We want a small survey quadcopter that a wine grower can fly over his own vines with one multispectral camera. He makes a low pass at 3 to 4 m to find disease, and another at 20 m to judge ripeness. Plan on 40 a year. He takes off from the grass between two rows, so keep it under 1.5 m across, blades included, and under 2.3 kg ready to fly. I want 20 minutes of hover from a full battery, and at least twice its weight in thrust for gusts on the slopes.

The camera is settled: 60 g, 40 x 56 x 22 mm, two M3 through holes 14 mm apart, 5 V. Shaking blurs its pictures, and its lenses must stay 30 mm off the ground. The aircraft lives outdoors in sun, dust and dew, but won't fly in rain. It travels behind car seats, so nothing may be longer than 650 mm once packed, and packing takes no tools. If he damages something out at a rotor, he has to be flying again the same morning without soldering. It must be impossible to put it together so that a rotor turns the wrong way. The pilot must also be able to stop the rotors from a distance when the flight computer hangs.

Keep parts and materials under 1,500 euros each, without the camera. We're a small machine shop: we can't laminate composites ourselves, and there is no money for moulds.

# The design

## Weight, thrust and current

I start sizing at 1.8 kg. The chosen pieces add up to about 2.2 kg without their leads, still to be weighed, so the loads use that: 21.6 N, or 5.4 N a rotor in hover. Full thrust is taken as 16 N a rotor, and the structure is sized for 17 N upward at each motor.

A 426 mm propeller sweeps 0.1425 m². Ideal hover power is 5.4^1.5 / √(2 × 1.2 × 0.1425) = 21.5 W, or 86 W for four. I allow 242 W from the battery for losses and electronics.

The 14.8 V, 7 Ah pack holds 104 Wh. With a 15% reserve, 0.85 × 104 Wh / 242 W is 22 minutes. A 5 Ah pack is 176 g lighter and needs only 214 W, but 0.85 × 74 Wh / 214 W is 18 minutes.

## Choices that shape the aircraft

| Question | Chosen | Rejected, and why |
|---|---|---|
| Rotor size | 426 mm, motors 450 mm from the centre | 330 mm: ideal power rises to 111 W, so about 310 W and 17 minutes |
| Packing | Arms pull off | Folding arms: 0.1 mm play across a 26 mm hinge is 1.2 mm at the motor, and a damaged arm still needs a connector |
| Battery | 70 mm square block in the middle | A long pack 50 mm wide: the body's lobes are 37.8 mm wide inside |
| Camera | Hung on soft dampers | Bolted to the frame: it takes the rotors' 42 Hz directly |
| Shells | Printed nylon | Moulds: five at an assumed 5,000 euros add 625 euros to each of the first 40 |

Tip to tip it measures 900 + 426 = 1,326 mm. Neighbouring discs are 636 − 426 = 210 mm apart, and each stays 86 mm outside the collars.

## Four rotors, no gearbox

Each motor is a bought 4008 outrunner of 380 rpm/V, driving its propeller directly. With 65% propeller efficiency, hover at 2,500 rpm takes 21.5 / 0.65 / 262 = 0.13 N m, against 0.25 rated. 16 N takes 2,500 × √(16 / 5.4) = 4,300 rpm and 109 / 0.65 / 450 = 0.37 N m, against a 0.38 peak. Full thrust is therefore for short bursts, and as the 65% is a guess, its torque must be measured before release.

Four motors at 15 A draw 60 A. The pack gives 15 × 7 = 105 A, and each speed controller is rated 20 A. The battery plug is rated 60 A, and the electronics' 6 W add 0.4 A, so full thrust slightly overloads it. The throttle must be limited to just under 15 A a motor, or a larger plug fitted.

Against fire, each motor feed leaves the power board through a 20 A fuse, which passes the 15 A bursts. I ask for one that opens within 5 s at 40 A. That current heats the 0.82 mm² lead by 12 K a second, so by 60 K at most.

## An arm that fits only its own place

A ferrule bonded to the carbon tube seats on two 20° cones in an aluminium socket. A hand-turned collar pulls it home. The cones act about 18 mm apart, so 17 N × 319 mm = 5.4 N m puts 300 N on each, without the play of a sliding fit. A four-pole plug mates in the same push.

A 4 mm key pin stands 9.5 mm above the axis for clockwise arms and 7.5 mm below it for anticlockwise ones. A wrong or rolled arm stops 18 mm short of home. The collar takes thread only at 15 mm, so it cannot start.

The tube is 26 mm outside and 24 inside. At the ferrule's end it sees 17 × 304 / 473 mm³ = 11 MPa.

## Two plates round a battery

The sockets sit between two 1.5 mm plates whose middles are 31.5 mm apart. Thrust gives 17 × 344 / 31.5 = 186 N in each plate at each arm. The upper plate opens for the battery and leaves bands 12.6 mm wide, so it gets 7075; the lower keeps over 22 mm and is 6061. A printed cradle spaces the plates and carries battery, plug and switch.

The canopy is the battery door. Its roof rises 16 mm higher over the middle, because the 7 Ah pack stands 59 mm high. Four catches in the belly shell release it, and foam pads lift it.

## Quiet pictures and a separate stop

The camera hangs on four silicone dampers and two spacers, which have 2 mm to sway in the plate and belly. An infrared sensor with a range of 12 m is meant to hold the low pass at 3 to 4 m, and its reach in full sun is to be tested; satellite receiver and barometer serve the high one. The pack stands over 20 mm above the satellite receiver and hides part of the sky behind it, so reception is to be tested.

The receiver's own switch output cuts all four throttles at the power board, so a hung computer cannot keep them running. A watchdog on the board cuts them too, when the computer's control loop has sent no throttle message for 0.2 s. They then stay cut until the supply is switched off. The watchdog counts only from the first message, because the computer takes longer than 0.2 s to start. A toggle in the waist cuts the whole supply.

Power leads are twisted on the way to each socket to protect the compass. Inside each arm they form a coil of spare length before the speed controller. No lead runs outside except the camera's short one.

## Making forty a year

| Piece | Material | Process and what it asks |
|---|---|---|
| Canopy, belly, cradle, pods, pod caps | PA12 | Powder printing; hollow pods open at both ends to empty; all but the cradle painted |
| Lower and damper plates | Aluminium 6061-T6 | Laser cut; peg holes reamed in the lower |
| Upper plate | Aluminium 7075-T6 | Laser cut, peg holes reamed |
| Sockets, ferrules | Aluminium 6061-T6 | Turned, then milled |
| Collars | Acetal | Turned, fluted |
| Motor seats | Aluminium 6061-T6 | Milled, bosses in one plane |
| Feet | Stainless spring steel 301 | Laser cut, rolled and bent |
| Power board | FR4 | Assembled, varnished against dew |
| Tubes, propellers | Carbon fibre | Bought, since we can't laminate |

## Assembly and field repair

1. Fit sockets, sensor, radio and cradle to the lower plate.
2. Hang computer and camera spacers under the upper plate, and screw it on.
3. Fit power board, belly and camera.
4. Bond each tube into its ferrule, push it into the socket, and add the collar before bonding on the pod.
5. Slide in the cap with its speed controller, then screw on the foot.
6. Add propellers, battery, canopy and aerial.

In the field a damaged arm is swapped whole, by hand. In the workshop, two foot screws release the speed controller on its sled. The pod traps the collar, so a worn collar costs an arm.

## Check against the brief

- **Under 1.5 m across:** met, 1,326 mm.
- **Under 2.3 kg:** to be weighed. The pieces add up to about 2.2 kg. The leads add about 60 g: 3.7 m of supply lead to the speed controllers at 11 g a metre is 41 g, and I allow 20 g for the rest. The power board's parts and stiffer plates and tubes come on top, and under 40 g is left for them. If they need more, sockets and collars must be lightened.
- **20 minutes' hover:** to be tested. The estimate with a 15% reserve is 0.85 × 104 Wh / 242 W, or 22 minutes, at 2.2 kg, and 20 at the full 2.3 kg.
- **Twice its weight in thrust:** to be tested. 4 × 16 / 21.6 = 3.0 by estimate, or 2.8 at the full 2.3 kg. If hover at 2.0 kg needs 3,000 rpm, 4,500 rpm gives (4,500 / 3,000)² = 2.25 there, but at 2.2 kg only 2.25 × 2.0 / 2.2 = 2.05, and at 2.3 kg 1.96. That would be a miss, and call for a propeller of more pitch.
- **Lenses 30 mm up:** 39.5 mm unloaded, which leaves 9.5 mm for feet and dampers to give. Whether a hard landing uses that up is to be tested; if so, the feet must be made stiffer.
- **Packed under 650 mm, no tools:** met. An arm with its blade in line is 550 mm over the plug pins.
- **Field repair without soldering:** met if he carries two spare arms, one of each hand; the model's parts don't include them.
- **No wrong rotation:** met for all that the grower fits. Arms are keyed. Either hand of motor fits any pod, so motor leads and drive pins are checked at the factory. With one pin spacing a propeller of the wrong hand would fit, so the motors are ordered with pins 12 mm apart for clockwise propellers and 15 mm for anticlockwise ones. The pins are 5.5 mm tall. A wrong propeller rests on top of them, and its screw ends 5.5 + 4 − 6 = 3.5 mm above the seat, 1 mm short of the thread.
- **Remote stop:** provided outside the computer; to be tested. It keeps its last state if the link drops. So the watchdog also cuts the throttles when the computer hangs. At full thrust the aircraft gains 64 / 2.2 − 9.8 = 19 m/s², so in the 0.2 s delay it climbs 0.4 m. Before the first flight, a bench test must show that the control loop never pauses that long in normal running.
- **Steady pictures:** not met, and to be tested. I estimate frame resonances close to the rotors' 42 Hz and the blades' 84 Hz. Propellers must be balanced and the first frame tap-tested. Plates and tubes must be stiffened until both are cleared, at sizes and a weight to be worked out. The model below doesn't have this yet, and it holds up delivery. The 2.3 kg limit leaves under 40 g for it and the power board's parts, which may be too little. At that limit the pack still hovers 0.85 × 104 Wh / 259 W = 20 minutes.
- **Sun, dust and dew:** to be tested. Motors are open, with only bearing shields and varnish, and the camera hangs in the open. White acetal turns brittle in sunlight, so the collars need a UV-stabilised grade, which the model doesn't specify yet.
- **1,500 euros:** not costed. Printing without moulds, flat plates and bought tubes and drives serve it, but prices for 40 sets must be obtained and added up before release.

Metal and nylon cost weight where laminated carbon would save it. Hard-landing loads on couplings and feet, and the life of the canopy's catches, remain to be tested.

design.py (build123d, millimetres) builds the pieces and their assembly, and ends with product, the parts list, where each made piece names the folder of its shop programs. Its other words: bodies: what moves as one, the first standing still; joins: how the copies of a body hold; joints: a tree, each at 0 in the pose drawn; after: joints that move first; holds_by: the pair that keeps a setting, or hand, or load; cables: drawn only; order: each copy with the way it comes from, and how far; show: about six seconds of the product at work; comes_out: pulls right out; in_place: wound, tied or threaded where it sits; yearly: how many are made in a year; spec: the ratings, loads, sizes and flows of such a product; drives: what moves each axis; tools: tool points with their payload; balances: it walks, flies, swims or balances. Part 1 of 3:

FILE: design.py
"""Vineyard survey quadcopter: four removable arms on a two-plate frame under a clip-on canopy."""
import functools
import math

from build123d import *


# Layout. The arms lie on x and y, the nose points between +x and -y, and R is a distance from the centre.
MOTOR_R = 450
AXIS_Z = 92  # the arms' axis above the floor
ARMS = (0, 90, 180, 270)
TAIL = 135
BLADE_ANGLE = 16.5  # blades at rest, from their arm

# Canopy
LOBE_HALF, LOBE_END = 20.5, 117.5
WAIST_CENTRE = 79  # all waist arcs are struck from (79, 79) and its images
SKIRT_Z, CROWN_Z, DOME_RADIUS, SHOULDER = 76.5, 129, 425, 9
NOSE_START, NOSE_TOP, NOSE_HALF, NOSE_SHOULDER = 95, 112.5, 18.8, 10  # the faceted ends of the y lobes
ROOF, ROOF_Z, ROOF_CORNER, ROOF_EDGE = 80, 145, 10, 6  # the raised roof over the battery
WALL = 1.6
SHELL_GAP = 0.3
CATCH_X, CATCH_WIDTH, CATCH_PAD, CATCH_SLIT = 88, 10, 5.5, 0.6
CATCH_THICK, CATCH_HEIGHT, BARB, BARB_Z, BARB_WIDTH, BARB_RAMP = 1.4, 19, 1.6, 91, 5, 4.8
OVERTRAVEL = 0.6  # the canopy goes this far past its catches before it rests on the sockets
LIFT_PAD, LIFT_PAD_R, LIFT_PAD_BITE = (6, 16, 12), 93, 0.5  # foam 12 high when free; the shut canopy squeezes it to 8.6

# Belly shell
KEEL_HALF, KEEL_Z, BELLY_WALL, RIM_Z, LIP_Z = 9, 68.5, 1.5, 74.5, 79.5
BOWL_Z, BOWL_FLOOR, BOWL_RIM, BOWL_CORNER = 58.5, 58, 79, 17
BELLY_HALF = LOBE_HALF - WALL - SHELL_GAP - 0.1
TAIL_TAB, TAIL_TAB_THICK, TAIL_RIB, BELLY_BOSS_D, NUT_THICK = 14, 3, 6, 9, 1.8
END_STEP, END_DROP = 2.6, 1  # the rim steps down under the canopy's end walls, by more than the overtravel
VENT, VENT_PITCH, VENT_U, CAMERA_LEAD_SLOT = (10, 2.5), 5, 31, (41, 7, 10)  # the slot: distance, length, width

# Fasteners
M3, M3_CLEAR, M3_HEAD, M3_PITCH = 3, 3.4, 5.7, 0.5
INSERT_D, INSERT_LENGTH, INSERT_HOLE = 4, 4, 6
UNIT_TAP = 7.5  # depth of the tapped holes in computer and range sensor

# Arm socket: its origin is the middle of its inner face
SOCKET_R, SOCKET_LENGTH = 103, 38
BLOCK_LENGTH, BLOCK_HALF, FLAT_HALF, FLAT_THICK, POCKET_DEPTH = 12, 12, 15, 5, 6
THREAD_D, THREAD_PITCH, THREAD_DEPTH, THREAD_TIP, THREAD_ANGLE = 38, 2, 1.1, 0.8, 30  # Tr 38 x 2
THREAD_START, ROOT_CLEAR = 16, 0.05
NECK_D = THREAD_D - 2 * THREAD_DEPTH
SOCKET_BORE, SOCKET_FLOOR = 32.1, 14
PLATE_SCREWS, TAP_DEPTH = [(8.5, -8.5), (8.5, 8.5)], 7
PEG_X, PEG_Y, PEG_D, PEG_PLAY, PEG_EDGE = 3, 7, 4, 0.04, 0.2  # two pegs on each flat clock the socket on the plate
PLUG_WIDTH, PLUG_HEIGHT, PLUG_FLANGE, PLUG_RIM = 16, 6, 1.2, 1.5
PLUG_TAIL, PLUG_PIN, PLUG_FLOAT, PLUG_BARB, PLUG_POLE, PLUG_SIGNAL = 7, 6, 0.1, 0.6, 2.25, 4.5
# The key stands above the plug for a clockwise arm and below it, on a smaller radius, for an anticlockwise one, so that no roll lets the wrong arm in.
# It enters the ferrule 18 before home, and the collar's thread only 15
KEY_D, KEY_LENGTH, KEY_BOTTOM, KEY_PLAY, KEY_Z_CW, KEY_Z_CCW = 4, 28, 7, 0.1, 9.5, -7.5
KEY_SEAT_D = 3.98  # reamed under the m6 pin, for only this press fit keeps the key in
LEAD_IN = 0.5

# Ferrule: its origin is the middle of its inner end. The collar seats it on two cones, which take the arm's moment without play
FERRULE_R, FERRULE_LENGTH, FERRULE_WALL, FERRULE_D = 120, 26, 3, 32
CONE_LENGTH, CONE_ANGLE, CONE_LAND = 2.5, 20, 1
WAIST_D, WAIST_RAMP, FERRULE_END_D = 28.6, 3, 31
CONE_SLOPE = math.tan(math.radians(CONE_ANGLE))
MOUTH_X = SOCKET_R + SOCKET_LENGTH - FERRULE_R

# Collar: its origin is the middle of its inner end
COLLAR_R, COLLAR_D, COLLAR_LENGTH, COLLAR_EDGE, COLLAR_MOUTH = 126, 45, 25, 3, 26.6
COLLAR_THREAD, COLLAR_RELIEF_D, THREAD_PLAY = 15, 38.8, 0.3
COLLAR_LIP = FERRULE_R + FERRULE_LENGTH - COLLAR_R
FLUTES, FLUTE_D, FLUTE_DEPTH, FLUTE_LENGTH = 8, 4, 0.3, 12
ORING_CORD, ORING_GROOVE_D, ORING_GROOVE = 1.5, 28.4, 2  # squeezed 20% on the tube, it brakes the collar all along its thread
ORING_X = (COLLAR_LIP + COLLAR_LENGTH) / 2

# Arm tube
TUBE_D, TUBE_LENGTH = 26, 227
TUBE_BORE, GLUE_LINE, PRINT_GLUE_LINE = 24, 0.1, 0.2
DOWEL_D, DOWEL_LENGTH, NOTCH_WIDTH, NOTCH_DEPTH = 2, 6, 2.05, 3.5  # a notch under each end clocks ferrule and pod
DOWEL_Z = DOWEL_D / 2 - TUBE_D / 2 - GLUE_LINE
TUBE_R = FERRULE_R + FERRULE_WALL

# Motor pod: its origin is where the arm's axis meets the motor's
POD_START = TUBE_R + TUBE_LENGTH - MOTOR_R
POD_END, POD_TOP, POD_BOTTOM = 18.5, 15, -22
POD_ROWS = [  # x, half width at the top and at the bottom, top, bottom, corner radius at the top and at the bottom
    (POD_START, 13, 13, 13, -13, 12.8, 12.8),
    (-94, 13.3, 13.3, 13.1, -14, 12.2, 10),
    (-83, 14, 14.5, 13.3, POD_BOTTOM, 11.5, 2),
    (-4, 19.5, 16, POD_TOP, POD_BOTTOM, 5.5, 2),
    (POD_END, 19.5, 16, POD_TOP, POD_BOTTOM, 5.5, 2),
]
POD_WALLS, POD_CEILING = (4.2, 3, 1.5, 1.5, 1.5), 12
POD_FLOOR = POD_BOTTOM + POD_WALLS[-1]
SPIGOT_LENGTH, SPIGOT_BORE, SPIGOT_RIB, RIB_PLAY = 26, 18, 1.5, 0.05  # four ribs centre it in the glue
CAP_THICK, TONGUE_WIDTH, TONGUE_HEIGHT = 1.6, 13, 2.5
CAP_PLUG, CAP_BOSS_D, CAP_BOSS_HEIGHT = 2.5, 8.4, 7.5
SLED_TIP, SLED_WIDTH, SLED_THICK, SLED_WEDGE, LEDGE_WIDTH = -68, 21, 1.2, 3, 12  # the cap draws the speed controller out on this sled
FOOT_SCREWS = [(0, -9.5), (0, 9.5)]  # on both sides of the leaf, where a straight driver passes it
DRIVER_HOLE, SHAFT_RELIEF, PHASE_SLOT_X, PHASE_SLOT = 6.5, 9, -16, (6.5, 14)  # the slot passes the motor's plug
POD_VENT_X, POD_VENT = -76, (8, 2.5)
SEAT_SIZE, SEAT_CORNER, SEAT_THICK, SEAT_BOSS_D, SEAT_PROUD = 25, 3.5, 1.2, 6.4, 0.2  # its bosses rise through the roof, so that the motor is clamped on metal
SEAT_BOSS_HEIGHT = POD_TOP - POD_CEILING + SEAT_PROUD

# Foot: its origin is under the motor's axis, on the pod's underside
FOOT_THICK = 1
FOOT_BEND, FOOT_TAB_START, FOOT_TAB_TAPER, FOOT_TAB_END = 4, -11, 8, 10
FOOT_ARCS = ((95, 24), (27, 66))  # radius and angle of the two rolled bends
FOOT_FLAT, FOOT_TOE = 1.5, 1.5
FOOT_WIDTHS = (28, 16.5, 10)  # at the root, half way and at the tip
FOOT_DROP = AXIS_Z + POD_BOTTOM

# Motor 4008: its origin is the middle of its mounting face
MOTOR_D, MOTOR_HEIGHT = 44.5, 25
BASE_RING, FLUX_RING, BELL_RIM, BELL_SEAT_D = (5, 7.2), (7.6, 18), 20, 18
SPOKES, SPOKE_WIDTH, SPOKE_ANGLE = 6, 4.5, 48
MOTOR_PCD, BASE_D, BASE_THICK, BEARING_TUBE = 25, 32, 4, (13, 18.5)
STATOR_D, STACK, SLOTS, POLES, AIR_GAP, MAGNET_THICK = 40, (8.8, 16.8), 18, 24, 0.25, 1  # many narrow poles, for the thin flux ring to carry
TOOTH_WIDTH, MAGNET_GAP, COIL_ENDS = 2, 2, ((12, 4.1), (18.5, 5.6))  # each end of a coil: radius and width
SHAFT_D, BEARING_D, BEARING_WIDTH, BEARING_ZS = 4, 9, 4, (2.5, 14.5)  # bearing 684
PILOT_D, PILOT_HEIGHT = 5, 2.5
DRIVE_PIN_D, DRIVE_PIN_HEIGHT, DRIVE_PIN_CW, DRIVE_PIN_CCW = 2.5, 5.5, 6, 7.5  # a propeller of the wrong hand rests on the pins, and its screw ends 1 short of the thread
MOTOR_Z = AXIS_Z + POD_TOP + SEAT_PROUD
MOTOR_SCREWS = [(MOTOR_PCD / 2 * math.cos(math.radians(a + 45)), MOTOR_PCD / 2 * math.sin(math.radians(a + 45))) for a in ARMS]

# Propeller, 17 inch class, 426 over its upturned tips: its origin is the middle of its seat
HUB_THICK, HUB_LENGTH, HUB_WIDTH, HUB_D, HUB_RECESS_D, HUB_RECESS = 7, 33, 21, 24, 7.5, 3
BLADE_ROWS = [  # radius, leading edge y and z, trailing edge y and z, thickness
    (14, -10, 4.4, 10, 2.2, 4.2),
    (22, -10.8, 5.6, 13, 1, 4.2),
    (32, -11.3, 7, 17.3, -1.8, 3.8),
    (45, -12, 8.2, 20.3, -3.9, 3.2),
    (60, -13.2, 8.2, 20.4, -2.8, 2.8),
    (80, -13.8, 7.4, 18.2, -0.7, 2.5),
    (105, -14.4, 6.7, 14.9, 0.8, 2.2),
    (130, -14.5, 6.1, 11.8, 1.8, 1.9),
    (155, -14.2, 5.8, 8.8, 2.5, 1.6),
    (178, -13.8, 5.5, 6, 3, 1.4),
    (194, -13, 5.4, 4.4, 3.5, 1.2),
    (203, -11.2, 5.8, 3.8, 4.4, 1),
    (209, -7, 7.6, 3, 6.8, 0.8),
    (213, -1.5, 10.6, 1.5, 10.4, 0.4),
]
PROP_Z = MOTOR_Z + MOTOR_HEIGHT

# Aerial: its origin is the outer face of the tail tab
AERIAL_U = WAIST_CENTRE * math.sqrt(2) - (WAIST_CENTRE - LOBE_HALF)
AERIAL_Z, AERIAL_OUT, AERIAL_HEIGHT, KNUCKLE_D, WHIP_D = 93, 35, 108, 12.5, (10, 7.5)
SMA_D, SMA_PITCH, SMA_LENGTH = 6.35, 0.706, 7.5  # RP-SMA, 1/4-36

SHEET = 1.5
LOWER_Z, UPPER_Z = AXIS_Z - FLAT_HALF - SHEET, AXIS_Z + FLAT_HALF
PLATE_END, LOWER_HALF, UPPER_HALF, PLATE_TAPER = SOCKET_R + BLOCK_LENGTH - 0.2, 16, 17, 12
WINDOW, WINDOW_CORNER, GROMMET_WALL, GROMMET_LIP = (10, 12), 3, 0.6, 1  # every lead passes a plate through such a window
PLUG_WINDOW_R, LOOM_WINDOW_R, BATTERY_WINDOW_R = 94.5, 56, 61
POSTS = [(46, 12), (12, 46), (-46, -12), (-12, -46)]

# Battery and cradle, square to the flight direction
BATTERY, BATTERY_HEIGHT, BATTERY_CORNER = 70, 59, 4
CRADLE_PLAY, CRADLE_WALL, CRADLE_FLOOR, CRADLE_HEIGHT, POST_D = 0.5, 1.3, 3, 33, 8.4
CRADLE_Z = LOWER_Z + SHEET
STRAP_WIDTH, STRAP_THICK = 16, 1.2
XT60, XT60_HEIGHT, XT60_X, XT60_Z, XT60_PITCH = (8.2, 15.6), 16, -64, 92, 7.2  # XT60 plug pair
XT60_PIN, XT60_SLEEVE, XT60_CUP, XT60_GRIP = 3.5, 4.5, 4, 7.5

# Switch panel: part of the cradle, in the right-hand waist
PANEL_ANGLE, PANEL_U, PANEL_WIDTH, PANEL_THICK, PANEL_WALL = 45, 56, 21, 2, 1.5
PANEL_Z, PANEL_ROOM, SWITCH_Y = 93.5, 17, -4.8
LAMP_Y, LAMP_D, LAMP_PITCH, LAMP_LEG = 5, 3, 2.5, 4

# Toggle switch: its origin is the foot of its bush, and its lever swings along x
SWITCH_CASE, SWITCH_COVER, BUSH_D, BUSH_PITCH, BUSH_LENGTH = (13.2, 7.9, 9.7), 0.6, 6, 0.75, 9
LEVER_PIVOT, LEVER_BALL, LEVER_LENGTH, LEVER_TIP, LEVER_TILT = 7, 4.3, 11, 3, 12.5
TAG, TAG_XS = (0.8, 2, 4.2), (0, -4.7)

# Dampers and what hangs on them
DAMPER_GRID, DAMPER_GAP, DAMPER_BALL, DAMPER_WALL, DAMPER_NECK, DAMPER_LIP = (26, 22), 10, 12, 0.5, 4, (6.2, 0.8)
DAMPER_PLATE, UNIT_SCREWS, UNIT_BOSS, HUNG_R = (35, 31), [(-7, 0), (7, 0)], 2, 72
DAMPED_Z = UPPER_Z - DAMPER_GAP - SHEET
SPACER_D, SPACER_LENGTH, SWAY = 6, 30, 2  # the camera hangs on two spacers, in the open air under the belly
CAMERA_Z = DAMPED_Z - SPACER_LENGTH
CAMERA_ARM, COMPUTER_ARM, RANGE_ARM, RADIO_ARM = 90, 270, 0, 180
CAMERA, LENS, LENS_GRID, COMPUTER = (40, 56, 22), (12, 2), (18, 32), (32, 30, 10)

# Other units
RANGE_SENSOR, RANGE_R, RANGE_SNOUT, RANGE_SCREWS = (25, 16, 11), 75, 11, [(-9.5, 0), (9.5, 0)]
SATELLITE, SATELLITE_R, RADIO, RADIO_R, RECEIVER, TAPE = (26, 26, 8), 72, (24, 17, 6), 78.5, (24, 12, 4.5), (22, 12, 1)
RECEIVER_AERIALS, ROD_D, ROD_LENGTH, ROD_NECK = [(42, 21), (42, -21)], 3, 40, 4  # they point down, clear of the metal plates
ESC, ESC_X = (45, 21, 8), -41
SUPPLY_PLUG, PHASE_PLUG, CAMERA_PLUG, PLUG_NOSE, PLUG_GRIP, PLUG_BITE = (14, 6), (12, 5.5), (7.5, 4), 5, 7, 0.02

# Power board: it hangs under the lower plate with its parts downward
BOARD, BOARD_CORNER, BOARD_THICK, BOARD_HOLE, BOARD_GRID = 66, 14, 1.6, 3.2, 40
STANDOFF_D, STANDOFF_LENGTH = 4.2, 6
BOARD_Z = CRADLE_Z - STANDOFF_LENGTH
BOARD_HOLES = [(x * BOARD_GRID / 2, y * BOARD_GRID / 2) for x in (1, -1) for y in (1, -1)]
ARM_PADS, SIGNAL_PADS, BATTERY_PAD = [(29.7, 14.3), (26.2, 17.6)], [(29.5, -14.5), (27.5, -16.5)], (-29, 3.6)  # along and across a lobe
ARM_LEAD_HOLE, BATTERY_LEAD_HOLE = 1.8, 3
BUZZER_AT, RANGE_SOCKET_Y, PANEL_SOCKET_Y, GH_PITCH = (14, -7), -7, 4, 1.25  # JST GH


def cross(half, end_x, end_y=None):
    """The body's plan at one half width: two bars and four waist arcs."""
    with BuildSketch() as plan:
        Rectangle(2 * end_x, 2 * half)
        Rectangle(2 * half, 2 * (end_y or end_x))
        fillet([v for v in plan.vertices() if max(abs(v.X), abs(v.Y)) < half + 0.1], WAIST_CENTRE - half)
    return plan.sketch


def tapered_section(half_top, half_bottom, top, bottom, top_radius, bottom_radius=0):
    """A section that stands on its bottom line, with rounded corners."""
    with BuildSketch() as section:
        Polygon((-half_bottom, bottom), (half_bottom, bottom), (half_top, top), (-half_top, top), align=None)
        fillet(section.vertices().group_by(Axis.Y)[-1], top_radius)
        if bottom_radius:
            fillet(section.vertices().group_by(Axis.Y)[0], bottom_radius)
    return section.sketch


@functools.cache
def canopy_body(inset):
    """The canopy's outer form, or the room inside it."""
    half, end = LOBE_HALF - inset, LOBE_END - inset
    with BuildPart() as body:
        extrude(Plane.XY.offset(SKIRT_Z) * cross(half, end, NOSE_START), CROWN_Z - SKIRT_Z + 1)
        with Locations((0, 0, CROWN_Z - DOME_RADIUS)):
            Sphere(DOME_RADIUS - inset, rotation=(90, 0, 0), mode=Mode.INTERSECT)
        dome = body.faces().filter_by(GeomType.SPHERE)[0]
        fillet([e for e in dome.edges() if abs(e.center().X) < end - 0.1 and abs(e.center().Y) < NOSE_START - 0.1], SHOULDER - inset)
        crease = CROWN_Z - DOME_RADIUS + math.sqrt((DOME_RADIUS - inset) ** 2 - NOSE_START ** 2 - (half - SHOULDER / 2) ** 2)
        root = tapered_section(half - 0.05, half - 0.05, crease, SKIRT_Z, SHOULDER - inset + 0.3)
        tip = tapered_section(NOSE_HALF - inset, half - 0.05, NOSE_TOP - inset, SKIRT_Z, NOSE_SHOULDER - inset)
        for side in (1, -1):
            loft([Plane.XZ.offset(side * NOSE_START) * root, Plane.XZ.offset(side * end) * tip], ruled=True)
    return body.part


def battery_roof(inset):
    """The canopy's raised roof over the battery, or the room inside it; its foot stands within the dome."""
    size, foot = ROOF - 2 * inset, CROWN_Z - 20
    with BuildPart(mode=Mode.PRIVATE) as roof:
        with BuildSketch(Plane.XY.offset(foot)):
            RectangleRounded(size, size, ROOF_CORNER - inset, 45)
        extrude(amount=ROOF_Z - inset - foot)
        fillet(roof.edges().group_by(Axis.Z)[-1], ROOF_EDGE - inset)
    return roof.part


def catch_places(half):
    """On both flanks of the x lobes; local y points out of the body."""
    return [Location((x, side * half, 0), (0, 0, 90 - 90 * side)) for x in (-CATCH_X, CATCH_X) for side in (1, -1)]


def make_canopy():
    slot, rise = NECK_D + 2 * SHELL_GAP, OVERTRAVEL - SHELL_GAP
    with BuildPart() as canopy:
        add(canopy_body(0))
        add(battery_roof(0))
        add(canopy_body(WALL), mode=Mode.SUBTRACT)
        add(battery_roof(WALL), mode=Mode.SUBTRACT)
        for angle in ARMS:  # each end wall straddles its socket's neck
            with BuildSketch(Plane.YZ.rotated((0, 0, angle)).offset(LOBE_END + 1)):
                with Locations((0, AXIS_Z + rise)):
                    Circle(slot / 2)
                    Rectangle(slot, AXIS_Z, align=(Align.CENTER, Align.MAX))
            extrude(amount=-WALL - 2.5, mode=Mode.SUBTRACT)
        with BuildSketch(Plane.YZ.rotated((0, 0, TAIL)).offset(AERIAL_U - 5)):  # for the tail tab
            with Locations((0, AERIAL_Z + rise)):
                Circle(TAIL_TAB / 2 + SHELL_GAP)
                Rectangle(TAIL_TAB + 2 * SHELL_GAP, AERIAL_Z, align=(Align.CENTER, Align.MAX))
        extrude(amount=10, mode=Mode.SUBTRACT)
        with BuildSketch(Plane.YZ.rotated((0, 0, PANEL_ANGLE)).offset(AERIAL_U - 5)):  # for the switch panel
            RectangleRounded(PANEL_WIDTH + 2 * SHELL_GAP, 2 * (PANEL_Z + PANEL_ROOM / 2 + PANEL_WALL + OVERTRAVEL), PANEL_WALL)
        extrude(amount=10, mode=Mode.SUBTRACT)
        with Locations(*catch_places(LOBE_HALF)), Locations((0, 0, SKIRT_Z)):
            Box(CATCH_WIDTH + 2 * CATCH_SLIT, 3 * WALL, 2 * (CATCH_PAD + OVERTRAVEL), mode=Mode.SUBTRACT)
        for place in catch_places(LOBE_HALF - WALL):  # barbs with a 20 degree lead-in and a square ledge
            with BuildSketch(Plane(place * Plane.YZ.location)):
                Polygon((0.5, BARB_Z - BARB_RAMP), (0.5, BARB_Z), (-BARB, BARB_Z), (-BARB, BARB_Z - 0.4), (0, BARB_Z - BARB_RAMP), align=None)
            extrude(amount=BARB_WIDTH / 2, both=True)
    return canopy.part


def make_lift_pad():
    """Two of these hold the barbs on their ledges, and lift the canopy when the catches are pressed."""
    with BuildPart() as pad:
        Box(*LIFT_PAD, align=(Align.CENTER, Align.CENTER, Align.MIN))
        with Locations((-LIFT_PAD_R, 0, CROWN_Z - DOME_RADIUS - TOP_Z)):  # as the dome squeezes it
            Sphere(DOME_RADIUS - WALL + LIFT_PAD_BITE, rotation=(90, 0, 0), mode=Mode.INTERSECT)
    return pad.part


def belly_body(inset):
    """The belly's outer form, or the room inside it: a shallow keel under each lobe and a bowl in the middle."""
    end, side = LOBE_END - inset, 0.4 * inset
    with BuildPart(mode=Mode.PRIVATE) as body:
        rim = Plane.XY.offset(RIM_Z + 0.7 * inset) * cross(BELLY_HALF - inset, end)
        loft([Plane.XY.offset(KEEL_Z + inset) * cross(KEEL_HALF - side, end), rim], ruled=True)
        extrude(rim, LIP_Z - RIM_Z, dir=(0, 0, 1))
        for z, size in ((BOWL_Z, BOWL_FLOOR), (KEEL_Z + 0.3, BOWL_RIM)):
            with BuildSketch(Plane.XY.offset(z + inset)):
                RectangleRounded(size - 2 * side, size - 2 * side, BOWL_CORNER - side, 45)
        loft(ruled=True)
    return body.part


def make_belly_shell():
    tongue, seat_z = NECK_D - 0.2, LOWER_Z - BELLY_WALL
    bosses = [Rot(0, 0, a) * Pos(SOCKET_R + PEG_X, 0) for a in ARMS]
    with BuildPart() as belly:
        add(belly_body(0))
        add(belly_body(BELLY_WALL), mode=Mode.SUBTRACT)
        for angle in ARMS:
            end = Plane.YZ.rotated((0, 0, angle))
            with BuildSketch(end.offset(NOSE_START)):  # the lip stops short of the lobe's end
                with Locations((0, SKIRT_Z)):
                    Rectangle(2 * LOBE_HALF, AXIS_Z, align=(Align.CENTER, Align.MIN))
            extrude(amount=LOBE_END, mode=Mode.SUBTRACT)
            with BuildSketch(end.offset(LOBE_END - END_STEP)):  # room for the canopy's end wall while the catches click
                with Locations((0, SKIRT_Z)):
                    Rectangle(2 * LOBE_HALF, 2 * END_DROP)
            extrude(amount=END_STEP + 1, mode=Mode.SUBTRACT)
            with BuildSketch(end.offset(LOBE_END)):  # a tongue closes the canopy's slot under the socket
                with Locations((0, SKIRT_Z - END_DROP)):
                    Rectangle(tongue, 7.5 + END_DROP, align=(Align.CENTER, Align.MIN))
                with Locations((0, AXIS_Z)):
                    Circle(NECK_D / 2 + SHELL_GAP, mode=Mode.SUBTRACT)
            extrude(amount=-BELLY_WALL)
            with BuildSketch(end.offset(LOBE_END + 1)):
                with Locations((0, AXIS_Z)):
                    Circle(NECK_D / 2 + SHELL_GAP)
            extrude(amount=-BELLY_WALL - 2, mode=Mode.SUBTRACT)
        with BuildSketch(Plane.XY.offset(LOWER_Z)):
            with Locations(*bosses):
                Circle(BELLY_BOSS_D / 2)
        extrude(amount=KEEL_Z + 0.5 - LOWER_Z)
        with Locations(Plane.XY.offset(KEEL_Z).reverse()), Locations(*bosses):
            CounterBoreHole(M3_CLEAR / 2, M3_HEAD / 2 + SHELL_GAP, seat_z - KEEL_Z)
        for place in catch_places(BELLY_HALF):  # spring fingers, slit free of the lip; their pads fill the notches in the skirt, and a squeeze frees the canopy
            out, top = LOBE_HALF - BELLY_HALF, SKIRT_Z + CATCH_PAD
            with Locations(place * Pos(0, 0, RIM_Z + 0.7 * BELLY_WALL)):
                Box(CATCH_WIDTH + 2 * CATCH_SLIT, 3 * BELLY_WALL, CATCH_PAD, align=(Align.CENTER, Align.CENTER, Align.MIN), mode=Mode.SUBTRACT)
            with BuildSketch(Plane(place * Plane.YZ.location)):
                Polygon((-CATCH_THICK, RIM_Z + 0.5), (0, RIM_Z + 0.5), (0, SKIRT_Z), (out, SKIRT_Z), (out, top), (0, top), (0, SKIRT_Z + CATCH_HEIGHT - 0.5),
                        (-0.5, SKIRT_Z + CATCH_HEIGHT), (-CATCH_THICK, SKIRT_Z + CATCH_HEIGHT), align=None)
            extrude(amount=CATCH_WIDTH / 2, both=True)
            with Locations(place * Pos(0, 0, BARB_Z)):
                Box(BARB_WIDTH + 1, 3 * CATCH_THICK, BARB_RAMP + OVERTRAVEL, align=(Align.CENTER, Align.CENTER, Align.MAX), mode=Mode.SUBTRACT)
        with BuildSketch(Plane.YZ.rotated((0, 0, TAIL)).offset(AERIAL_U)):  # tail tab for the aerial's socket
            with Locations((0, AERIAL_Z)):
                Circle(TAIL_TAB / 2)
                Rectangle(TAIL_TAB, AERIAL_Z - SKIRT_Z, align=(Align.CENTER, Align.MAX))
                Circle(SMA_D / 2 + 0.15, mode=Mode.SUBTRACT)
        extrude(amount=-TAIL_TAB_THICK)
        with BuildSketch(Plane.XZ.rotated((0, 0, TAIL))):  # the rib that roots it in the flank
            back, rib = AERIAL_U - TAIL_TAB_THICK + 0.5, AERIAL_U - TAIL_RIB
            Polygon((back, SKIRT_Z), (back, AERIAL_Z - 5), (rib, AERIAL_Z - 9), (rib, RIM_Z - 2), align=None)
        extrude(amount=TAIL_TAB / 2, both=True)
        with BuildSketch(Plane.XY.offset(BOWL_Z)):
            with Locations(*lobe_places([(RANGE_R, 0)], [RANGE_ARM])):
                Circle(RANGE_SNOUT / 2 + 1)
            with Locations(*lobe_places([(HUNG_R + x, y) for x, y in UNIT_SCREWS], [CAMERA_ARM])):
                Circle(SPACER_D / 2 + SWAY)
            with Locations(*lobe_places([(CAMERA_LEAD_SLOT[0], 0)], [CAMERA_ARM])):  # it passes the camera's plug
                RectangleRounded(*CAMERA_LEAD_SLOT[1:], 2)
            with Locations(*RECEIVER_AERIALS, BUZZER_AT, (0, 0)):  # the last two also drain the bowl
                Circle(ROD_D / 2 + 0.5)
            vents = [*lobe_places([(VENT_U, 0)], (TAIL, TAIL + 180)), *lobe_places([(HUNG_R, 0)], (COMPUTER_ARM, RADIO_ARM))]
            with Locations(*vents), GridLocations(0, VENT_PITCH, 1, 3):  # air comes in at the nose, and leaves at the tail and under computer and radio
                SlotOverall(*VENT)
        extrude(amount=RIM_Z - BOWL_Z, mode=Mode.SUBTRACT)
    return belly.part


def lobe_places(points, arms=ARMS):
    return [Rot(0, 0, a) * Pos(*p) for a in arms for p in points]


def peg_holes():
    return [tuple(place.position)[:2] for place in lobe_places([(SOCKET_R + PEG_X, side * PEG_Y) for side in (1, -1)])]


def lower_windows():
    return [*lobe_places([(PLUG_WINDOW_R, 0)]), *lobe_places([(LOOM_WINDOW_R, 0)], (RANGE_ARM, COMPUTER_ARM)), *lobe_places([(BATTERY_WINDOW_R, 0)], [RADIO_ARM])]


def upper_window():
    return lobe_places([(PLUG_WINDOW_R, 0)], [COMPUTER_ARM])[0]


def plate_outline(half):
    """A cross whose ends narrow to the sockets' blocks, with the holes that both plates have."""
    with BuildSketch() as outline:
        add(cross(half, PLATE_END))
        for angle in ARMS:
            for side in (1, -1):
                with Locations(Rot(0, 0, angle)):
                    Polygon(*[(PLATE_END - PLATE_TAPER, side * half), (PLATE_END, side * BLOCK_HALF), (PLATE_END, side * half)][::side], align=None, mode=Mode.SUBTRACT)
        fillet([v for v in outline.vertices() if max(abs(v.X), abs(v.Y)) > PLATE_END - 0.1], 2)
        with Locations(*lobe_places([(SOCKET_R + x, y) for x, y in PLATE_SCREWS]), *POSTS):
            Circle(M3_CLEAR / 2, mode=Mode.SUBTRACT)
        with Locations(*peg_holes()):
            Circle(PEG_D / 2, mode=Mode.SUBTRACT)
    return outline.sketch


def make_lower_plate():
    with BuildPart() as plate:
        with BuildSketch():
            add(plate_outline(LOWER_HALF))
            with Locations(*lobe_places([(RANGE_R + x, y) for x, y in RANGE_SCREWS], [RANGE_ARM]), *lobe_places([(SOCKET_R + PEG_X, 0)])):
                Circle(M3_CLEAR / 2, mode=Mode.SUBTRACT)
            with Locations(*BOARD_HOLES):  # self-clinching standoffs
                Circle(STANDOFF_D / 2, mode=Mode.SUBTRACT)
            with Locations(*lobe_places([(RANGE_R, 0)], [RANGE_ARM])):
                Circle(RANGE_SNOUT / 2 + 0.5, mode=Mode.SUBTRACT)
            with Locations(*lobe_places([(HUNG_R + x, y) for x, y in UNIT_SCREWS], [CAMERA_ARM])):
                Circle(SPACER_D / 2 + SWAY, mode=Mode.SUBTRACT)
            with Locations(*RECEIVER_AERIALS):
                Circle(ROD_NECK / 2, mode=Mode.SUBTRACT)
            with Locations(*lower_windows()):
                RectangleRounded(*WINDOW, WINDOW_CORNER, mode=Mode.SUBTRACT)
            with Locations((BATTERY_PAD[0], 0)):  # room over the soldered ends of the battery's leads
                RectangleRounded(WINDOW[0], XT60[1], WINDOW_CORNER, mode=Mode.SUBTRACT)
            with Locations(*lobe_places([(AERIAL_U, 0)], [TAIL])):  # for the rib of the belly's tail tab
                RectangleRounded(2 * (TAIL_RIB + SHELL_GAP), TAIL_TAB + 2, 1, mode=Mode.SUBTRACT)
            Circle(BOARD_GRID / 2, mode=Mode.SUBTRACT)
        extrude(amount=SHEET)
    return plate.part


def damper_places():
    return [(x * DAMPER_GRID[0] / 2, y * DAMPER_GRID[1] / 2) for x in (1, -1) for y in (1, -1)]


def make_upper_plate():
    grow = CRADLE_PLAY + CRADLE_WALL + SHELL_GAP
    with BuildPart() as plate:
        with BuildSketch():
            add(plate_outline(UPPER_HALF))
            RectangleRounded(BATTERY + 2 * grow, BATTERY + 2 * grow, BATTERY_CORNER + grow, 45, mode=Mode.SUBTRACT)
            with Locations((XT60_X, 0)):  # for the battery's plug; the band round the battery stays closed
                RectangleRounded(XT60[0] + 2, XT60[1] + 2, 2, mode=Mode.SUBTRACT)
            with Locations(upper_window()):
                RectangleRounded(*WINDOW, WINDOW_CORNER, mode=Mode.SUBTRACT)
            with Locations(*lobe_places([(HUNG_R + x, y) for x, y in damper_places()], (CAMERA_ARM, COMPUTER_ARM))):
                Circle(DAMPER_NECK / 2, mode=Mode.SUBTRACT)
        extrude(amount=SHEET)
    return plate.part


def make_grommet():
    """Edge trim round a window; its middle plane is the plate's."""
    length, width = WINDOW
    with BuildPart() as grommet:
        for grow, height, mode in ((GROMMET_LIP, SHEET / 2 + GROMMET_WALL, Mode.ADD), (2 * GROMMET_LIP, SHEET / 2, Mode.SUBTRACT), (0, SHEET / 2, Mode.ADD), (-GROMMET_WALL, 2 * SHEET, Mode.SUBTRACT)):
            with BuildSketch():
                RectangleRounded(length + 2 * grow, width + 2 * grow, WINDOW_CORNER + grow)
            extrude(amount=height, both=True, mode=mode)
    return grommet.part


def make_damper_plate():
    with BuildPart() as plate:
        with BuildSketch():
            RectangleRounded(*DAMPER_PLATE, 4.5)
            with Locations(*damper_places()):
                Circle(DAMPER_NECK / 2, mode=Mode.SUBTRACT)
            with Locations(*UNIT_SCREWS):
                Circle(M3_CLEAR / 2, mode=Mode.SUBTRACT)
        extrude(amount=SHEET)
    return plate.part


def make_motor_seat():
    with BuildPart() as seat:
        with BuildSketch():
            RectangleRounded(SEAT_SIZE, SEAT_SIZE, SEAT_CORNER)
            Circle(SHAFT_RELIEF / 2, mode=Mode.SUBTRACT)
        extrude(amount=-SEAT_THICK)
        with BuildSketch():
            with Locations(*MOTOR_SCREWS):
                Circle(SEAT_BOSS_D / 2)
        extrude(amount=SEAT_BOSS_HEIGHT)
        chamfer(seat.edges().group_by(Axis.Z)[-1], PEG_EDGE)
        with Locations(*MOTOR_SCREWS):
            Hole(M3_CLEAR / 2)
    return seat.part


def make_battery_cradle():
    room, corner, posts = BATTERY + 2 * CRADLE_PLAY, BATTERY_CORNER + CRADLE_PLAY, 2 * FLAT_HALF
    with BuildPart() as cradle:
        with BuildSketch():
            RectangleRounded(room + 2 * CRADLE_WALL, room + 2 * CRADLE_WALL, corner + CRADLE_WALL, 45)
        extrude(amount=CRADLE_HEIGHT)
        with BuildSketch():  # posts that space the two plates
            for x, y in POSTS:
                with Locations(Location((x, y), 45 if x > 0 else 225)):
                    Circle(POST_D / 2)
                    Rectangle(POST_D, POST_D, align=(Align.MAX, Align.CENTER))
        extrude(amount=posts)
        with BuildSketch(Plane.XY.offset(XT60_Z - CRADLE_Z - 2)):  # holder for the XT60 socket
            with Locations((XT60_X - XT60[0] / 2 - 1.7, 0)):
                RectangleRounded(31, XT60[1] + 3.4, 1.5, align=(Align.MIN, Align.CENTER))
            with Locations((XT60_X + XT60[0] / 2 + 1.7, 0)):
                RectangleRounded(8, XT60[1], 1.5, align=(Align.MIN, Align.CENTER), mode=Mode.SUBTRACT)
        extrude(amount=UPPER_Z - XT60_Z + 2)
        panel, top = Plane.YZ.rotated((0, 0, PANEL_ANGLE)).shift_origin((0, 0, PANEL_Z - CRADLE_Z)), PANEL_ROOM / 2 + PANEL_WALL
        with BuildSketch(panel.offset(room / 2)):  # switch panel: a box from the wall out through the canopy
            RectangleRounded(PANEL_WIDTH, 2 * top, PANEL_WALL)
        extrude(amount=PANEL_U - room / 2)
        with BuildSketch(panel.offset(PANEL_U)):  # an apron closes the canopy's slot
            Rectangle(PANEL_WIDTH, PANEL_Z - CRADLE_Z, align=(Align.CENTER, Align.MAX))
        extrude(amount=AERIAL_U - WALL + 1 - PANEL_U)
        with BuildSketch(panel):  # its side wall keeps the switch from turning
            Rectangle(PANEL_WIDTH - 2 * PANEL_WALL, PANEL_ROOM)
        extrude(amount=PANEL_U - PANEL_THICK, mode=Mode.SUBTRACT)
        with BuildSketch(panel.offset(room / 2 + CRADLE_WALL)):  # the leads leave downward
            Rectangle(PANEL_WIDTH - 2 * PANEL_WALL, 2 * top, align=(Align.CENTER, Align.MAX))
        extrude(amount=SWITCH_CASE[2] + TAG[2], mode=Mode.SUBTRACT)
        with BuildSketch(panel):
            for y, d in ((SWITCH_Y, BUSH_D), (LAMP_Y, LAMP_D)):
                with Locations((y, 0)):
                    Circle(d / 2 + 0.1)
        extrude(amount=PANEL_U, mode=Mode.SUBTRACT)
        with Locations((XT60_X, 0, XT60_Z - CRADLE_Z)):
            Box(XT60[0] + 2 * PRINT_GLUE_LINE, XT60[1] + 2 * PRINT_GLUE_LINE, XT60_HEIGHT, align=(Align.CENTER, Align.CENTER, Align.MIN), mode=Mode.SUBTRACT)
            Box(XT60[0] - 2, XT60[1] - 2, XT60_HEIGHT, mode=Mode.SUBTRACT)
        with BuildSketch(Plane.XY.offset(CRADLE_FLOOR)):
            RectangleRounded(room, room, corner, 45)
        extrude(amount=CRADLE_HEIGHT, mode=Mode.SUBTRACT)
        chamfer(cradle.faces().sort_by(Axis.Z)[-1].inner_wires()[0].edges(), LEAD_IN)
        with BuildSketch(Rot(0, 0, 45) * Plane.XY):  # floor windows on both sides of the strap
            with GridLocations(42, 31, 2, 2):
                RectangleRounded(18, 26, 4)
        extrude(amount=CRADLE_FLOOR, mode=Mode.SUBTRACT)
        with BuildSketch(Plane.YZ.rotated((0, 0, 45))):  # the strap's way: under the floor and up both ends
            Rectangle(2 * BATTERY, 4 * CRADLE_HEIGHT)
            with Locations((0, STRAP_THICK + SHELL_GAP)):
                Rectangle(BATTERY, 2 * CRADLE_HEIGHT, align=(Align.CENTER, Align.MIN), mode=Mode.SUBTRACT)
        extrude(amount=STRAP_WIDTH / 2 + 0.5, both=True, mode=Mode.SUBTRACT)
        with BuildSketch(panel):  # side window
            RectangleRounded(30, 18, 5)
        extrude(amount=-BATTERY, mode=Mode.SUBTRACT)
        with Locations(*[(x, y, z) for x, y in POSTS for z in (0, posts)]):
            Cylinder(INSERT_D / 2, 2 * INSERT_HOLE, mode=Mode.SUBTRACT)
    return cradle.part


def ferrule_outline():
    """Its outside from the nose to the end: cone, land, waist, land, cone and a taper under the collar's lip."""
    r, waist, mouth_cone = FERRULE_D / 2, WAIST_D / 2, MOUTH_X - CONE_LENGTH
    crest = r + (CONE_LENGTH + LEAD_IN) * CONE_SLOPE
    return [(0, r - CONE_LENGTH * CONE_SLOPE), (CONE_LENGTH, r), (CONE_LENGTH + CONE_LAND, r), (CONE_LENGTH + CONE_LAND + WAIST_RAMP, waist),
            (mouth_cone - CONE_LAND - WAIST_RAMP, waist), (mouth_cone - CONE_LAND, r), (mouth_cone, r), (MOUTH_X + LEAD_IN, crest), (MOUTH_X + 2 * LEAD_IN, crest),
            (FERRULE_LENGTH, FERRULE_END_D / 2)]


def ferrule(key_z):
    bore = TUBE_D / 2 + GLUE_LINE
    with BuildPart() as part:
        with BuildSketch():
            Polygon((0, 0), (FERRULE_WALL, 0), (FERRULE_WALL, bore), (FERRULE_LENGTH - LEAD_IN, bore), (FERRULE_LENGTH, bore + LEAD_IN), *ferrule_outline()[::-1], align=None)
        revolve(axis=Axis.X)
        with BuildSketch(Plane.YZ):
            SlotOverall(PLUG_WIDTH + 2 * PLUG_FLOAT, PLUG_HEIGHT + 2 * PLUG_FLOAT)
            with Locations((0, DOWEL_Z)):
                Circle(DOWEL_D / 2)
        extrude(amount=FERRULE_WALL, mode=Mode.SUBTRACT)
        with Locations(Location((0, 0, key_z), (0, -90, 0))):
            CounterSinkHole((KEY_D + KEY_PLAY) / 2, (KEY_D + KEY_PLAY) / 2 + LEAD_IN, FERRULE_WALL, 90)
    return part.part


def make_ferrule_cw():
    return ferrule(KEY_Z_CW)


def make_ferrule_ccw():
    return ferrule(KEY_Z_CCW)


def make_power_board():
    with BuildPart() as board:
        with BuildSketch() as outline:
            Rectangle(BOARD, BOARD)
            chamfer(outline.vertices(), BOARD_CORNER)
            with Locations(*BOARD_HOLES):
                Circle(BOARD_HOLE / 2, mode=Mode.SUBTRACT)
            with Locations(*lobe_places([(r, -y) for r, y in ARM_PADS])):  # plated holes for the power leads; the board is fitted upside down
                Circle(ARM_LEAD_HOLE / 2, mode=Mode.SUBTRACT)
            with Locations(*[(BATTERY_PAD[0], side * BATTERY_PAD[1]) for side in (1, -1)]):
                Circle(BATTERY_LEAD_HOLE / 2, mode=Mode.SUBTRACT)
        extrude(amount=BOARD_THICK)
    return board.part


def thread_groove(root_r, outward, first_x, turns):
    """Single turns of a right-hand trapezoidal groove along x; the first begins on +y at first_x."""
    depth = THREAD_DEPTH + 0.2
    root, mouth = THREAD_TIP / 2, THREAD_TIP / 2 + depth * math.tan(math.radians(THREAD_ANGLE / 2))
    mouth_r = root_r + outward * depth
    with BuildPart(mode=Mode.PRIVATE) as turn:
        with BuildSketch(Plane.XZ):
            Polygon((root_r, -root), (mouth_r, -mouth), (mouth_r, mouth), (root_r, root), align=None)
        with BuildLine():
            Helix(THREAD_PITCH, THREAD_PITCH, root_r)
        sweep(is_frenet=True)
    return [Plane.YZ.offset(first_x + k * THREAD_PITCH) * turn.part for k in range(turns)]


def socket_bore():
    """Its inside from the mouth to the floor: the ferrule's two cones, and room beyond the nose."""
    play, nose = (SOCKET_BORE - FERRULE_D) / 2 / CONE_SLOPE, FERRULE_R - SOCKET_R
    cones = [(SOCKET_LENGTH, CONE_LENGTH), (SOCKET_LENGTH - CONE_LENGTH + play, play), (nose + CONE_LENGTH + play, play), (nose + LEAD_IN, LEAD_IN - CONE_LENGTH), (SOCKET_FLOOR, LEAD_IN - CONE_LENGTH)]
    return [(x, FERRULE_D / 2 + run * CONE_SLOPE) for x, run in cones]


def make_arm_socket():
    r, neck = THREAD_D / 2, NECK_D / 2
    with BuildPart() as socket:
        with BuildSketch():
            Polygon((0, 0), (SOCKET_FLOOR, 0), *socket_bore()[::-1], (SOCKET_LENGTH, neck), (SOCKET_LENGTH - THREAD_DEPTH, r), (THREAD_START, r), (THREAD_START, neck),
                    (BLOCK_LENGTH, neck), (BLOCK_LENGTH, r), (0, r), align=None)
        revolve(axis=Axis.X)
        for groove in thread_groove(neck + ROOT_CLEAR, 1, THREAD_START - THREAD_PITCH, 13):
            add(groove, mode=Mode.SUBTRACT)
        with BuildSketch(Plane.YZ):  # the block's sides, and the tops of its pegs
            Rectangle(THREAD_D + 1, THREAD_D + 1)
            Rectangle(2 * BLOCK_HALF, 2 * (FLAT_HALF + SHEET), mode=Mode.SUBTRACT)
        extrude(amount=BLOCK_LENGTH, mode=Mode.SUBTRACT)
        Box(2 * POCKET_DEPTH, THREAD_D, 2 * (FLAT_HALF - FLAT_THICK), mode=Mode.SUBTRACT)
        with BuildSketch(Plane.YZ):
            SlotOverall(PLUG_WIDTH + 2 * PLUG_FLOAT, PLUG_HEIGHT + 2 * PLUG_FLOAT)
        extrude(amount=SOCKET_FLOOR, mode=Mode.SUBTRACT)
        with BuildSketch(Plane.YZ.offset(KEY_BOTTOM)):  # a hole for the key of each hand; blind, so that the wrong arm cannot push it in
            with Locations((0, KEY_Z_CW), (0, KEY_Z_CCW)):
                Circle(KEY_SEAT_D / 2)
        extrude(amount=SOCKET_FLOOR - KEY_BOTTOM, mode=Mode.SUBTRACT)
        for side in (1, -1):
            flat = Plane((0, 0, side * FLAT_HALF), x_dir=(1, 0, 0), z_dir=(0, 0, side))
            with BuildSketch(flat):  # flats for the two plates, round their pegs
                Rectangle(2 * BLOCK_LENGTH, THREAD_D)
                with Locations((PEG_X, -PEG_Y), (PEG_X, PEG_Y)):
                    Circle((PEG_D - PEG_PLAY) / 2, mode=Mode.SUBTRACT)
            extrude(amount=SHEET, mode=Mode.SUBTRACT)
            chamfer(socket.edges().filter_by_position(Axis.X, 0, POCKET_DEPTH).group_by(Axis.Z)[::side][-1], PEG_EDGE)
            with Locations(flat), Locations(*PLATE_SCREWS):
                Hole(M3 / 2, TAP_DEPTH)
        with Locations(Location((PEG_X, 0, -FLAT_HALF), (180, 0, 0))):  # for the belly's screw
            Hole(M3 / 2, TAP_DEPTH)
    return socket.part


def make_collar():
    r, bore, relief = COLLAR_D / 2, (NECK_D + THREAD_PLAY) / 2, COLLAR_RELIEF_D / 2
    with BuildPart() as collar:
        with BuildSketch() as section:
            Polygon((0, bore + THREAD_DEPTH + 0.2), (THREAD_DEPTH + 0.2, bore), (COLLAR_THREAD, bore), (COLLAR_THREAD, relief), (COLLAR_LIP, relief), (COLLAR_LIP, COLLAR_MOUTH / 2),
                    (COLLAR_LENGTH, COLLAR_MOUTH / 2), (COLLAR_LENGTH, r), (LEAD_IN, r), (0, r - LEAD_IN), align=None)
            fillet(section.vertices().group_by(Axis.X)[-1].sort_by(Axis.Y)[-1], COLLAR_EDGE)
        revolve(axis=Axis.X)
        with Locations((ORING_X, 0, 0)):
            Cylinder(ORING_GROOVE_D / 2, ORING_GROOVE, rotation=(0, 90, 0), mode=Mode.SUBTRACT)
        first = (SOCKET_R + THREAD_START + THREAD_PITCH / 2 - COLLAR_R) % THREAD_PITCH - THREAD_PITCH
        for groove in thread_groove(bore + THREAD_DEPTH, -1, first + 0.1, 9):
            add(groove, mode=Mode.SUBTRACT)
        with BuildSketch(Plane.YZ):  # finger flutes
            with PolarLocations(r - FLUTE_DEPTH + FLUTE_D / 2, FLUTES, 180 / FLUTES):
                Circle(FLUTE_D / 2)
        extrude(amount=FLUTE_LENGTH, mode=Mode.SUBTRACT)
    return collar.part


def make_arm_tube():
    with BuildPart() as tube:
        with BuildSketch(Plane.YZ):
            Circle(TUBE_D / 2)
            Circle(TUBE_BORE / 2, mode=Mode.SUBTRACT)
        extrude(amount=TUBE_LENGTH)
        with Locations(*[(x, 0, -TUBE_D / 2) for x in (0, TUBE_LENGTH)]):
            Box(2 * NOTCH_DEPTH, NOTCH_WIDTH, TUBE_D / 2, mode=Mode.SUBTRACT)
    return tube.part


def pod_section(row, inset=0.0, ceiling=None):
    x, half_top, half_bottom, top, bottom, top_radius, bottom_radius = row
    return tapered_section(half_top - inset, half_bottom - inset, min(top - inset, ceiling or top), bottom + inset, max(top_radius - inset, 0.5), max(bottom_radius - inset, 0.5))


def make_motor_pod():
    with BuildPart() as pod:
        loft([Plane.YZ.offset(row[0]) * pod_section(row) for row in POD_ROWS], ruled=True)
        loft([Plane.YZ.offset(row[0]) * pod_section(row, wall, POD_CEILING) for row, wall in zip(POD_ROWS, POD_WALLS)], ruled=True, mode=Mode.SUBTRACT)
        with BuildSketch():
            outer, inner, end = TUBE_BORE / 2 - PRINT_GLUE_LINE, SPIGOT_BORE / 2, POD_START - SPIGOT_LENGTH
            Polygon((POD_START, inner), (POD_START, outer), (end + LEAD_IN, outer), (end, outer - LEAD_IN), (end, inner), align=None)
        revolve(axis=Axis.X)
        with BuildSketch(Plane.YZ.offset(POD_START)):  # centring ribs
            with PolarLocations(TUBE_BORE / 2 - RIB_PLAY - SPIGOT_RIB / 2, 4, 45):
                Circle(SPIGOT_RIB / 2)
        extrude(amount=2 - SPIGOT_LENGTH)
        with Locations((POD_START, 0, 0.1 - TUBE_D / 2)):  # the lug that enters the tube's notch
            Box(DOWEL_LENGTH - FERRULE_WALL, DOWEL_D, DOWEL_D, align=(Align.MAX, Align.CENTER, Align.MIN))
        with BuildSketch(Plane.XZ):  # a ledge wedges the sled's tip down
            back, front, top = SLED_TIP - 1.5, SLED_TIP + SLED_WEDGE, POD_FLOOR + SLED_THICK
            Polygon((back, POD_FLOOR - 0.5), (SLED_TIP, POD_FLOOR - 0.5), (SLED_TIP, top - SLED_THICK / 2), (front, top), (front, top + 0.9), (back, top + 0.9), align=None)
        extrude(amount=LEDGE_WIDTH / 2, both=True)
        with Locations((POD_END, 0, POD_TOP)):  # the tongue that keys the cap
            Box(CAP_THICK, TONGUE_WIDTH, TONGUE_HEIGHT, align=(Align.MIN, Align.CENTER, Align.MAX))
        with BuildSketch(Plane.XY.offset(POD_TOP)):  # motor face: 4 x M3 on a 25 circle
            Circle(SHAFT_RELIEF / 2)
            with Locations(*MOTOR_SCREWS):
                Circle(SEAT_BOSS_D / 2 + PRINT_GLUE_LINE)
            with Locations((PHASE_SLOT_X, 0)):
                SlotOverall(PHASE_SLOT[1], PHASE_SLOT[0], rotation=90)
        extrude(amount=-POD_TOP, mode=Mode.SUBTRACT)
        with BuildSketch(Plane.XY.offset(POD_BOTTOM)):  # driver holes, the foot's screws, and slots that vent and drain
            with Locations(*MOTOR_SCREWS):
                Circle(DRIVER_HOLE / 2)
            with Locations(*FOOT_SCREWS):
                Circle(M3_CLEAR / 2)
            with Locations((POD_VENT_X, 0)), GridLocations(0, 3 * POD_VENT[1], 1, 3):
                SlotOverall(*POD_VENT)
        extrude(amount=POD_WALLS[2], mode=Mode.SUBTRACT)
    return pod.part

def make_pod_cap():
    row = POD_ROWS[-1]
    with BuildPart() as cap:
        extrude(Plane.YZ.offset(POD_END) * pod_section(row), CAP_THICK, dir=(1, 0, 0))
        with BuildSketch(Plane.YZ.offset(POD_END)):  # a rim that pilots it in the pod
            add(pod_section(row, POD_WALLS[-1] + SHELL_GAP, POD_CEILING - SHELL_GAP))
            add(pod_section(row, POD_WALLS[-1] + SHELL_GAP + 1.2, POD_CEILING - SHELL_GAP - 1.2), mode=Mode.SUBTRACT)
        extrude(amount=-CAP_PLUG)
        with BuildSketch(Plane.XZ):  # sled with a wedge at its tip
            top = POD_FLOOR + SLED_THICK
            Polygon((SLED_TIP + SHELL_GAP, POD_FLOOR), (POD_END, POD_FLOOR), (POD_END, top), (SLED_TIP + SLED_WEDGE, top),
                    (SLED_TIP + SHELL_GAP, top - SLED_THICK / 2 * (1 - SHELL_GAP / SLED_WEDGE)), align=None)
        extrude(amount=SLED_WIDTH / 2, both=True)
        with BuildSketch(Plane.XY.offset(POD_FLOOR)):  # bosses for the foot's screws, each with a rib to the cap
            with Locations(*FOOT_SCREWS):
                Circle(CAP_BOSS_D / 2)
                Rectangle(POD_END, SLED_THICK, align=(Align.MIN, Align.CENTER))
        extrude(amount=CAP_BOSS_HEIGHT)
        with Locations(*[(x, y, POD_FLOOR) for x, y in FOOT_SCREWS]):
            Cylinder(INSERT_D / 2, 2 * INSERT_HOLE, mode=Mode.SUBTRACT)
        with Locations((POD_END, 0, POD_TOP)):
            Box(2 * CAP_THICK, TONGUE_WIDTH + 2 * SHELL_GAP, 2 * (TONGUE_HEIGHT + SHELL_GAP), mode=Mode.SUBTRACT)
    return cap.part


def foot_runs():
    """The foot's middle line from the tab to the toe: (length, degrees turned) for each flat and bend."""
    (r1, a1), (r2, a2), knee = *FOOT_ARCS, FOOT_BEND + FOOT_THICK / 2
    s1 = math.sin(math.radians(a1))
    shank = FOOT_DROP - FOOT_THICK - knee - r1 * s1 - FOOT_FLAT * math.cos(math.radians(a1)) - r2 * (1 - s1)
    tab = POD_END + CAP_THICK - FOOT_THICK - FOOT_BEND - FOOT_TAB_START
    return [(tab, 0), (knee * math.pi / 2, 90), (shank, 0), (r1 * math.radians(a1), a1), (FOOT_FLAT, 0), (r2 * math.radians(a2), a2), (FOOT_TOE, 0)]


def foot_point(s, out=0.0):
    """x and z at s along the middle line, or so far outside it."""
    x, z, way = FOOT_TAB_START, -FOOT_THICK / 2, 0
    for length, turn in foot_runs():
        step = max(min(s, length), 0)
        angle = math.radians(turn) * step / length
        chord = step * math.sin(angle / 2) / (angle / 2) if angle else step
        x, z, way, s = x + chord * math.cos(way + angle / 2), z - chord * math.sin(way + angle / 2), way + angle, s - length
    return x + out * math.sin(way), z + out * math.cos(way)


def make_foot():
    ends = [sum(length for length, _ in foot_runs()[:k]) for k in range(8)]
    root, middle, tip = (w / 2 for w in FOOT_WIDTHS)
    slant = Plane((POD_END, 0, -FOOT_BEND), x_dir=(-1, 0, -1), z_dir=(-1, 0, 1))
    with BuildPart() as foot:
        with BuildSketch(Plane.XZ):
            with BuildLine():
                for out in (-FOOT_THICK / 2, FOOT_THICK / 2):
                    for a, b, (_, turn) in zip(ends, ends[1:], foot_runs()):
                        points = [foot_point(s, out) for s in (a, (a + b) / 2, b)]
                        ThreePointArc(*points) if turn else Line(points[0], points[2])
                for s in (ends[0], ends[-1]):
                    Line(foot_point(s, -FOOT_THICK / 2), foot_point(s, FOOT_THICK / 2))
            make_face()
        extrude(amount=root, both=True)
        with BuildSketch(slant):  # the leaf narrows from the knee to the toe
            with BuildLine():
                edge = []
                for t in (k / 8 for k in range(9)):
                    x, z = foot_point(ends[2] + t * (ends[-1] - tip - ends[2]))
                    edge.append((slant.to_local_coords(Vector(x, 0, z)).X, root * (1 - t) * (1 - 2 * t) + 4 * middle * t * (1 - t) + tip * t * (2 * t - 1)))
                Spline(*edge)
                Polyline(edge[-1], (edge[-1][0] + 2 * tip, tip), (edge[-1][0] + 2 * tip, root + 1), (edge[0][0], root + 1), edge[0])
            make_face()
            mirror(about=Plane.XZ)
        extrude(amount=-FOOT_DROP, mode=Mode.SUBTRACT)
        with BuildSketch(Plane.XY.offset(-FOOT_DROP - 1)):  # round toe
            with Locations((foot_point(ends[-1])[0] + tip, 0)):
                Rectangle(2 * tip, 4 * tip, align=(Align.MAX, Align.CENTER))
                Circle(tip + 0.05, mode=Mode.SUBTRACT)
        extrude(amount=tip, mode=Mode.SUBTRACT)
        with BuildSketch():  # the tab narrows to its heel
            Polygon((FOOT_TAB_START, FOOT_TAB_END / 2), (FOOT_TAB_START + FOOT_TAB_TAPER, root), (FOOT_TAB_START, root), align=None)
            mirror(about=Plane.XZ)
        extrude(amount=-FOOT_THICK, mode=Mode.SUBTRACT)
        with Locations(*FOOT_SCREWS):
            Hole(M3_CLEAR / 2, 2 * FOOT_THICK)
    return foot.part


def aerofoil(radius, y0, z0, y1, z1, thick):
    """A cambered blade section from its leading to its trailing edge."""
    nose, chord = Vector(y0, z0), Vector(y1 - y0, z1 - z0)
    up = Vector(-chord.Y, chord.X).normalized() * thick
    with BuildSketch(Plane.YZ.offset(radius), mode=Mode.PRIVATE) as section:
        with BuildLine():
            for heights in ((0, 0.35, 0.62, 0.5, 0), (0, -0.22, -0.36, -0.18, 0)):
                Spline(*[nose + chord * along + up * high for along, high in zip((0, 0.07, 0.3, 0.65, 1), heights)])
        make_face()
    return section.sketch


def clockwise_propeller(pin_x):
    with BuildPart() as propeller:
        with BuildSketch():
            Rectangle(HUB_LENGTH, HUB_WIDTH)
            Circle(HUB_D / 2)
        extrude(amount=HUB_THICK)
        chamfer(propeller.edges().group_by(Axis.Z)[-1].filter_by(Axis.Y), 1.5)
        blade = loft([aerofoil(*row) for row in BLADE_ROWS])
        add(blade.rotate(Axis.Z, 180))
        with Locations((0, 0, HUB_THICK)):
            CounterBoreHole(M3_CLEAR / 2, HUB_RECESS_D / 2, HUB_RECESS)
        with BuildSketch():  # pilot
            Circle(PILOT_D / 2 + 0.02)
        extrude(amount=PILOT_HEIGHT + 0.2, mode=Mode.SUBTRACT)
        with BuildSketch():  # drive pins
            with GridLocations(2 * pin_x, 0, 2, 1):
                Circle(DRIVE_PIN_D / 2 + 0.03)
        extrude(amount=DRIVE_PIN_HEIGHT + 0.2, mode=Mode.SUBTRACT)
    return propeller.part


def make_propeller_cw():
    return clockwise_propeller(DRIVE_PIN_CW)


def make_propeller_ccw():
    """The other hand: two rotors turn each way, so that their torques cancel."""
    original = clockwise_propeller(DRIVE_PIN_CCW)
    with BuildPart() as propeller:
        add(mirror(original, Plane.XZ, mode=Mode.PRIVATE))
    return propeller.part


def make_motor_base():
    with BuildPart() as base:
        with BuildSketch(Plane.XZ):
            r, tube, (low, high) = MOTOR_D / 2, BEARING_TUBE[0] / 2, BASE_RING
            Polygon((0, 0), (BASE_D / 2, 0), (r, low), (r, high), (r - 1.5, high), (r - 1.5, low + 0.6), (BASE_D / 2, BASE_THICK), (tube + 1, BASE_THICK),
                    (tube + 1, STACK[0]), (tube, STACK[0]), (tube, BEARING_TUBE[1]), (0, BEARING_TUBE[1]), align=None)
        revolve()
        with BuildSketch():  # air windows; the leads leave through one
            with PolarLocations(14.5, 4):
                RectangleRounded(10, 10, 2)
        extrude(amount=high, mode=Mode.SUBTRACT)
        with Locations(*MOTOR_SCREWS):
            Cylinder(M3 / 2, 2 * BASE_THICK, mode=Mode.SUBTRACT)
        Cylinder(BEARING_D / 2 - 0.7, 2 * MOTOR_HEIGHT, mode=Mode.SUBTRACT)
        Cylinder(BEARING_D / 2, 2 * (BEARING_ZS[0] + BEARING_WIDTH), mode=Mode.SUBTRACT)
        with Locations((0, 0, BEARING_ZS[1] + BEARING_WIDTH)):
            Cylinder(BEARING_D / 2, 2 * BEARING_WIDTH, mode=Mode.SUBTRACT)
    return base.part


def make_motor_stator():
    with BuildPart() as stator:
        with BuildSketch(Plane.XY.offset(STACK[0])):
            Circle(STATOR_D / 2)
            Circle(STATOR_D / 2 - 1, mode=Mode.SUBTRACT)
            with PolarLocations(STATOR_D / 2, SLOTS, 180 / SLOTS):
                Rectangle(4, 2, mode=Mode.SUBTRACT)
            Circle(11.5)
            with PolarLocations(15, SLOTS):
                Rectangle(8.5, TOOTH_WIDTH)
            Circle(BEARING_TUBE[0] / 2, mode=Mode.SUBTRACT)
        extrude(amount=STACK[1] - STACK[0])
    return stator.part
